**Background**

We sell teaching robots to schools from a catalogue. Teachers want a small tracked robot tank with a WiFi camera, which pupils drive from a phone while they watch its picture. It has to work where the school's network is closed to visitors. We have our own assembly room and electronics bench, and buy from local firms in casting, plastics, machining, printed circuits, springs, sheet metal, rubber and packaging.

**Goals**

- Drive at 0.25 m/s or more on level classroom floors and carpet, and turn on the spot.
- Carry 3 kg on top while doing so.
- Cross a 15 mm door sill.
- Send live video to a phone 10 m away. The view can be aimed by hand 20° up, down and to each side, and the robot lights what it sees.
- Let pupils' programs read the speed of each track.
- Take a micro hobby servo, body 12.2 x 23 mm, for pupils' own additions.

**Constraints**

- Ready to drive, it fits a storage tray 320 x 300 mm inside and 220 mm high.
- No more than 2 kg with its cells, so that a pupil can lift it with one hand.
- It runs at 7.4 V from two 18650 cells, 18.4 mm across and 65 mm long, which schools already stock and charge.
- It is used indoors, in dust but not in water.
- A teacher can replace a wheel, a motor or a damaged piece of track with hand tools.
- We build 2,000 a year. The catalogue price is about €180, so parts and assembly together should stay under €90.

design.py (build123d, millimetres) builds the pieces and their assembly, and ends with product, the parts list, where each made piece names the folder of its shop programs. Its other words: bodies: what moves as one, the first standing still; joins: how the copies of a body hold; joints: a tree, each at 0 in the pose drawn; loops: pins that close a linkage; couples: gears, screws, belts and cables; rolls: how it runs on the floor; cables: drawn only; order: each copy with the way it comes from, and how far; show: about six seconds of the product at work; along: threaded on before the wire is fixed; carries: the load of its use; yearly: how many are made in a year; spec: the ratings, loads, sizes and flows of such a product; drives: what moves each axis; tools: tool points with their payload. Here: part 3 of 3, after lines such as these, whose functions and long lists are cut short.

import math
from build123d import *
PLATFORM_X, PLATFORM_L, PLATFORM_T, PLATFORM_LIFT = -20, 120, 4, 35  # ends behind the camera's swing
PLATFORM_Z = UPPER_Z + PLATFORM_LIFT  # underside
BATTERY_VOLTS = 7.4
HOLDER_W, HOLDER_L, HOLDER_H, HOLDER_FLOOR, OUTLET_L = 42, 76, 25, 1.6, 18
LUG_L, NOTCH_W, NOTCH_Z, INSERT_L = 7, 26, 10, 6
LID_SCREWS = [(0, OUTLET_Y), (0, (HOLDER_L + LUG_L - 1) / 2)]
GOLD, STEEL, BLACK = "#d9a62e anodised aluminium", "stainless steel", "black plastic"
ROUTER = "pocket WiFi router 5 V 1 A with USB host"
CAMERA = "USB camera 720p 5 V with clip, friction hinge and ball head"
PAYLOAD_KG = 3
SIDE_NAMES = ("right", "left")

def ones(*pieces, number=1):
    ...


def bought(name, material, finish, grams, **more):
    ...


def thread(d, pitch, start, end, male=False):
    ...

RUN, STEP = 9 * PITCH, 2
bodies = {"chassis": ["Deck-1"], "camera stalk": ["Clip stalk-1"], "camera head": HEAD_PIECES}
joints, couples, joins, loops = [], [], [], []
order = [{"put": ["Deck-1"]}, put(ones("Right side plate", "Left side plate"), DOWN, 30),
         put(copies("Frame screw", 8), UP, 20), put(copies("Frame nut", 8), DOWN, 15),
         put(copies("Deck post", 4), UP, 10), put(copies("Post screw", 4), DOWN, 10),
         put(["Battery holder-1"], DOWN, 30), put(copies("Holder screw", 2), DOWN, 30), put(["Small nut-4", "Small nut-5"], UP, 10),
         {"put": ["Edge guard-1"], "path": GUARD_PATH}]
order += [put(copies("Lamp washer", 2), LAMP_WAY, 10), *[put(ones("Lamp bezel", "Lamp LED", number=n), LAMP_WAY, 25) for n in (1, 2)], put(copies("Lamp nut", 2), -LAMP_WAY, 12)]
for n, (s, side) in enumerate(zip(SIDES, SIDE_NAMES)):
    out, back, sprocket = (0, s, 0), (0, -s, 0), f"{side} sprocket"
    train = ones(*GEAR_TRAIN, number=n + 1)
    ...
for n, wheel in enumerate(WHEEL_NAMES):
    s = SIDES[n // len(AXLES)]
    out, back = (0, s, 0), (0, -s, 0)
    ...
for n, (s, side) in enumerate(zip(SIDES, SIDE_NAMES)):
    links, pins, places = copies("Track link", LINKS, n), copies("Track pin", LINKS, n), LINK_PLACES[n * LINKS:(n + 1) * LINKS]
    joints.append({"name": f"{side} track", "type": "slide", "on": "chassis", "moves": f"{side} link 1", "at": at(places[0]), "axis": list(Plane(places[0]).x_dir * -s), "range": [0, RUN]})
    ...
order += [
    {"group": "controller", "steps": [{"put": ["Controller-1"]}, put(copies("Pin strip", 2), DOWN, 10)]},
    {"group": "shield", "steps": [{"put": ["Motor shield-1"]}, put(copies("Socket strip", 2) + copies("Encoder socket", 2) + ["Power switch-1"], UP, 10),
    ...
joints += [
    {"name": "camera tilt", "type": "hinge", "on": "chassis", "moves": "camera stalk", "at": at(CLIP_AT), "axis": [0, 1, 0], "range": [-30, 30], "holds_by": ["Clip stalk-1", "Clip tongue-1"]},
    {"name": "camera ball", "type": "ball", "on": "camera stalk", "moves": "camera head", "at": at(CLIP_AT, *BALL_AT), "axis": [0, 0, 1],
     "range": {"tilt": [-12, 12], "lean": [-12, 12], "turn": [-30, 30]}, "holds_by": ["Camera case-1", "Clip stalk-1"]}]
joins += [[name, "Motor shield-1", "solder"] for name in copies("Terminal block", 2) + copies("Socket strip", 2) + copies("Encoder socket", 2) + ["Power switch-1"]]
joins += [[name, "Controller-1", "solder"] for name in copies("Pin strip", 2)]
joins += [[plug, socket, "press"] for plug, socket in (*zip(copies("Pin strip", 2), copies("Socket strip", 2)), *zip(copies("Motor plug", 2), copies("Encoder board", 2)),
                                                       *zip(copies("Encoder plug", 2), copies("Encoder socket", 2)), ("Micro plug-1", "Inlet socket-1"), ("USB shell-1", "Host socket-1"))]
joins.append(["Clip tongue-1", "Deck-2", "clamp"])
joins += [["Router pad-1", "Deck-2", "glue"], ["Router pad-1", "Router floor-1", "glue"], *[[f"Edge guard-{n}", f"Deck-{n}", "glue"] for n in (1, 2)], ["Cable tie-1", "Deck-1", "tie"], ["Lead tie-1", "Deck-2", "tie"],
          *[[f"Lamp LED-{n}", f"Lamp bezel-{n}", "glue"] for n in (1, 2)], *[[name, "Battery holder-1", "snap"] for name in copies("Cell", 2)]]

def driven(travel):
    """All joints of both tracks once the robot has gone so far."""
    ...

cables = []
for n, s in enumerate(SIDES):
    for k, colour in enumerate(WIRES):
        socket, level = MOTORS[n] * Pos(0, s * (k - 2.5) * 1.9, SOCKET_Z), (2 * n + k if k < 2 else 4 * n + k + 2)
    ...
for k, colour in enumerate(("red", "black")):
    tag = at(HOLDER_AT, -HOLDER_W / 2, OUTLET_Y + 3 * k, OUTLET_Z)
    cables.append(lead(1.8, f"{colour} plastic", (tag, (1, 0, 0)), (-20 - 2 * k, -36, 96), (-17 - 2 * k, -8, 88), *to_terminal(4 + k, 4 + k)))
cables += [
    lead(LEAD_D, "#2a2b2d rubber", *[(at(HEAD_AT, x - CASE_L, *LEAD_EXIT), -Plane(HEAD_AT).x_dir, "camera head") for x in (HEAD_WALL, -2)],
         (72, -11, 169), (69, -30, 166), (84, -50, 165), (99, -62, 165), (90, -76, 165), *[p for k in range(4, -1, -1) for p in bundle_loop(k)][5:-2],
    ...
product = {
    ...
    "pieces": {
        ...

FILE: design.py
        "Encoder plug": bought("JST ZH crimp plug, four ways, for wires of 0.8 to 1.1 across", "PA6", BLACK, 0.1),
        "Socket strip": bought("socket strip 1 x 15, 2.54 mm", "PA6", BLACK, 1.2),
        "Pin strip": bought("pin strip 1 x 15, 2.54 mm", "PA6", BLACK, 0.9),
        "Battery holder": bought("box for two 18650 cells, 7.4 V 10 A, with protection board, thermistor, switch, USB-C charger and 5 V 2 A USB outlet", "ABS", BLACK, 36,
                                 threads=[thread(2.5, 0.45, [*spot, HOLDER_H], [*spot, HOLDER_H - INSERT_L]) for spot in LID_SCREWS]),
        "Battery lid": bought("lid, sold with the box", "ABS", BLACK, 8),
        "Cell": {"bought": "CELL 18650", "finish": "green plastic", "grams": 45},
        "Router pad": bought("double-sided foam tape 34 x 34 x 1", "foam", "black rubber", 0.2),
        "Router case": bought(ROUTER, "ABS", "#2b2d30 plastic", 12),
        "Router floor": bought(ROUTER, "ABS", "#2b2d30 plastic", 5),
        "Router board": bought(ROUTER, "FR4", "green plastic", 14),
        "Network socket": bought(ROUTER, "steel", "nickel", 5, inside=BLACK),
        "Inlet socket": bought(ROUTER, "steel", "nickel", 0.4),
        "Host socket": bought(ROUTER, "steel", "nickel", 1.6),
        "Clip frame": bought(CAMERA, "steel", "chrome", 18),
        "Clip tongue": bought(CAMERA, "steel", "chrome", 18),
        "Clip pad": bought(CAMERA, "rubber", "black rubber", 0.9),
        "Clip bolt": bought(CAMERA, "brass", "brass", 5),
        "Clip stalk": bought(CAMERA, "zinc", "chrome", 6),
        "Camera case": bought(CAMERA, "ABS", "#3c3d40 plastic", 7),
        "Camera front": bought(CAMERA, "ABS", "chrome", 6),
        "Camera panel": bought(CAMERA, "aluminium", "aluminium", 1.3),
        "Camera lens": bought(CAMERA, "glass", "#14151c plastic", 3),
        "Camera board": bought(CAMERA, "FR4", "green plastic", 4),
        "Motor plug": bought("six-way crimp plug, 2 mm pitch", "PA6", "white plastic", 0.3),
        "Edge guard": bought("self-adhesive edge guard for 2 mm sheet, cut to length", "rubber", "black rubber", 0.1),
        "Cable tie": bought("nylon cable tie 1.8 x 60", "PA6", BLACK, 0.1, flexible=True),
        "Lead tie": bought("nylon cable tie 1.8 x 60", "PA6", BLACK, 0.1, flexible=True),
        "Slot grommet": bought("oblong grommet 23 x 3 for 2 mm sheet", "rubber", "black rubber", 0.15),
        "Ferrite core": bought("ferrite core 13 x 24, moulded on the camera's lead", "ferrite", BLACK, 10),
        "Camera plug": bought("USB-A plug", "PVC", BLACK, 4),
        "Power plug": bought("USB-A plug", "PVC", "#8fb4ea plastic", 4),
        "USB shell": bought("USB-A plug", "steel", "nickel", 1.5),
        "Micro plug": bought("micro USB plug", "PVC", "#3f74c8 plastic", 2.5),
    },
    "bodies": bodies,
    "joins": joins,
    "joints": joints,
    "couples": couples,
    # At 7.4 V, which full cells keep up under load, the 9 V motors stall at 0.76 N m and run free at 123 rpm, which is 0.33 m/s
    "drives": [{"joint": f"{side} sprocket", "by": ones("Gearbox", "Output shaft", number=n + 1), "rated": 0.29, "peak": 0.76, "speed": 740} for n, side in enumerate(SIDE_NAMES)],
    "order": order,
    "loops": loops,
    "rolls": {"along": [1, 0, 0], "wheels": []},  # the wheels run on the tracks, not on the floor; it also steers by unequal track speeds
    "cables": cables,
    "show": [{"light": True, "seconds": 0.4},
             *[{"move": driven(travel), "seconds": 0.05, "steady": True} for travel in range(STEP, RUN + 1, STEP)],
             {"move": {"camera tilt": 20, "camera ball.turn": -25}, "seconds": 0.7},
             {"move": {"camera tilt": -12, "camera ball.turn": 25}, "seconds": 0.8},
             {"move": {"camera tilt": 0, "camera ball.turn": 0}, "seconds": 0.5},
             *[{"move": driven(travel), "seconds": 0.05, "steady": True} for travel in range(RUN - STEP, -1, -STEP)]],
    "tools": [{"on": "Load platform-1", "at": [PLATFORM_X, 0, PLATFORM_Z + PLATFORM_T], "payload_kg": PAYLOAD_KG}],
    "carries": [{"on": ["Load platform-1"], "newtons": 10 * PAYLOAD_KG}],
    "spec": {"size": [290, 270, None], "grams": 1870, "volts": BATTERY_VOLTS},
}
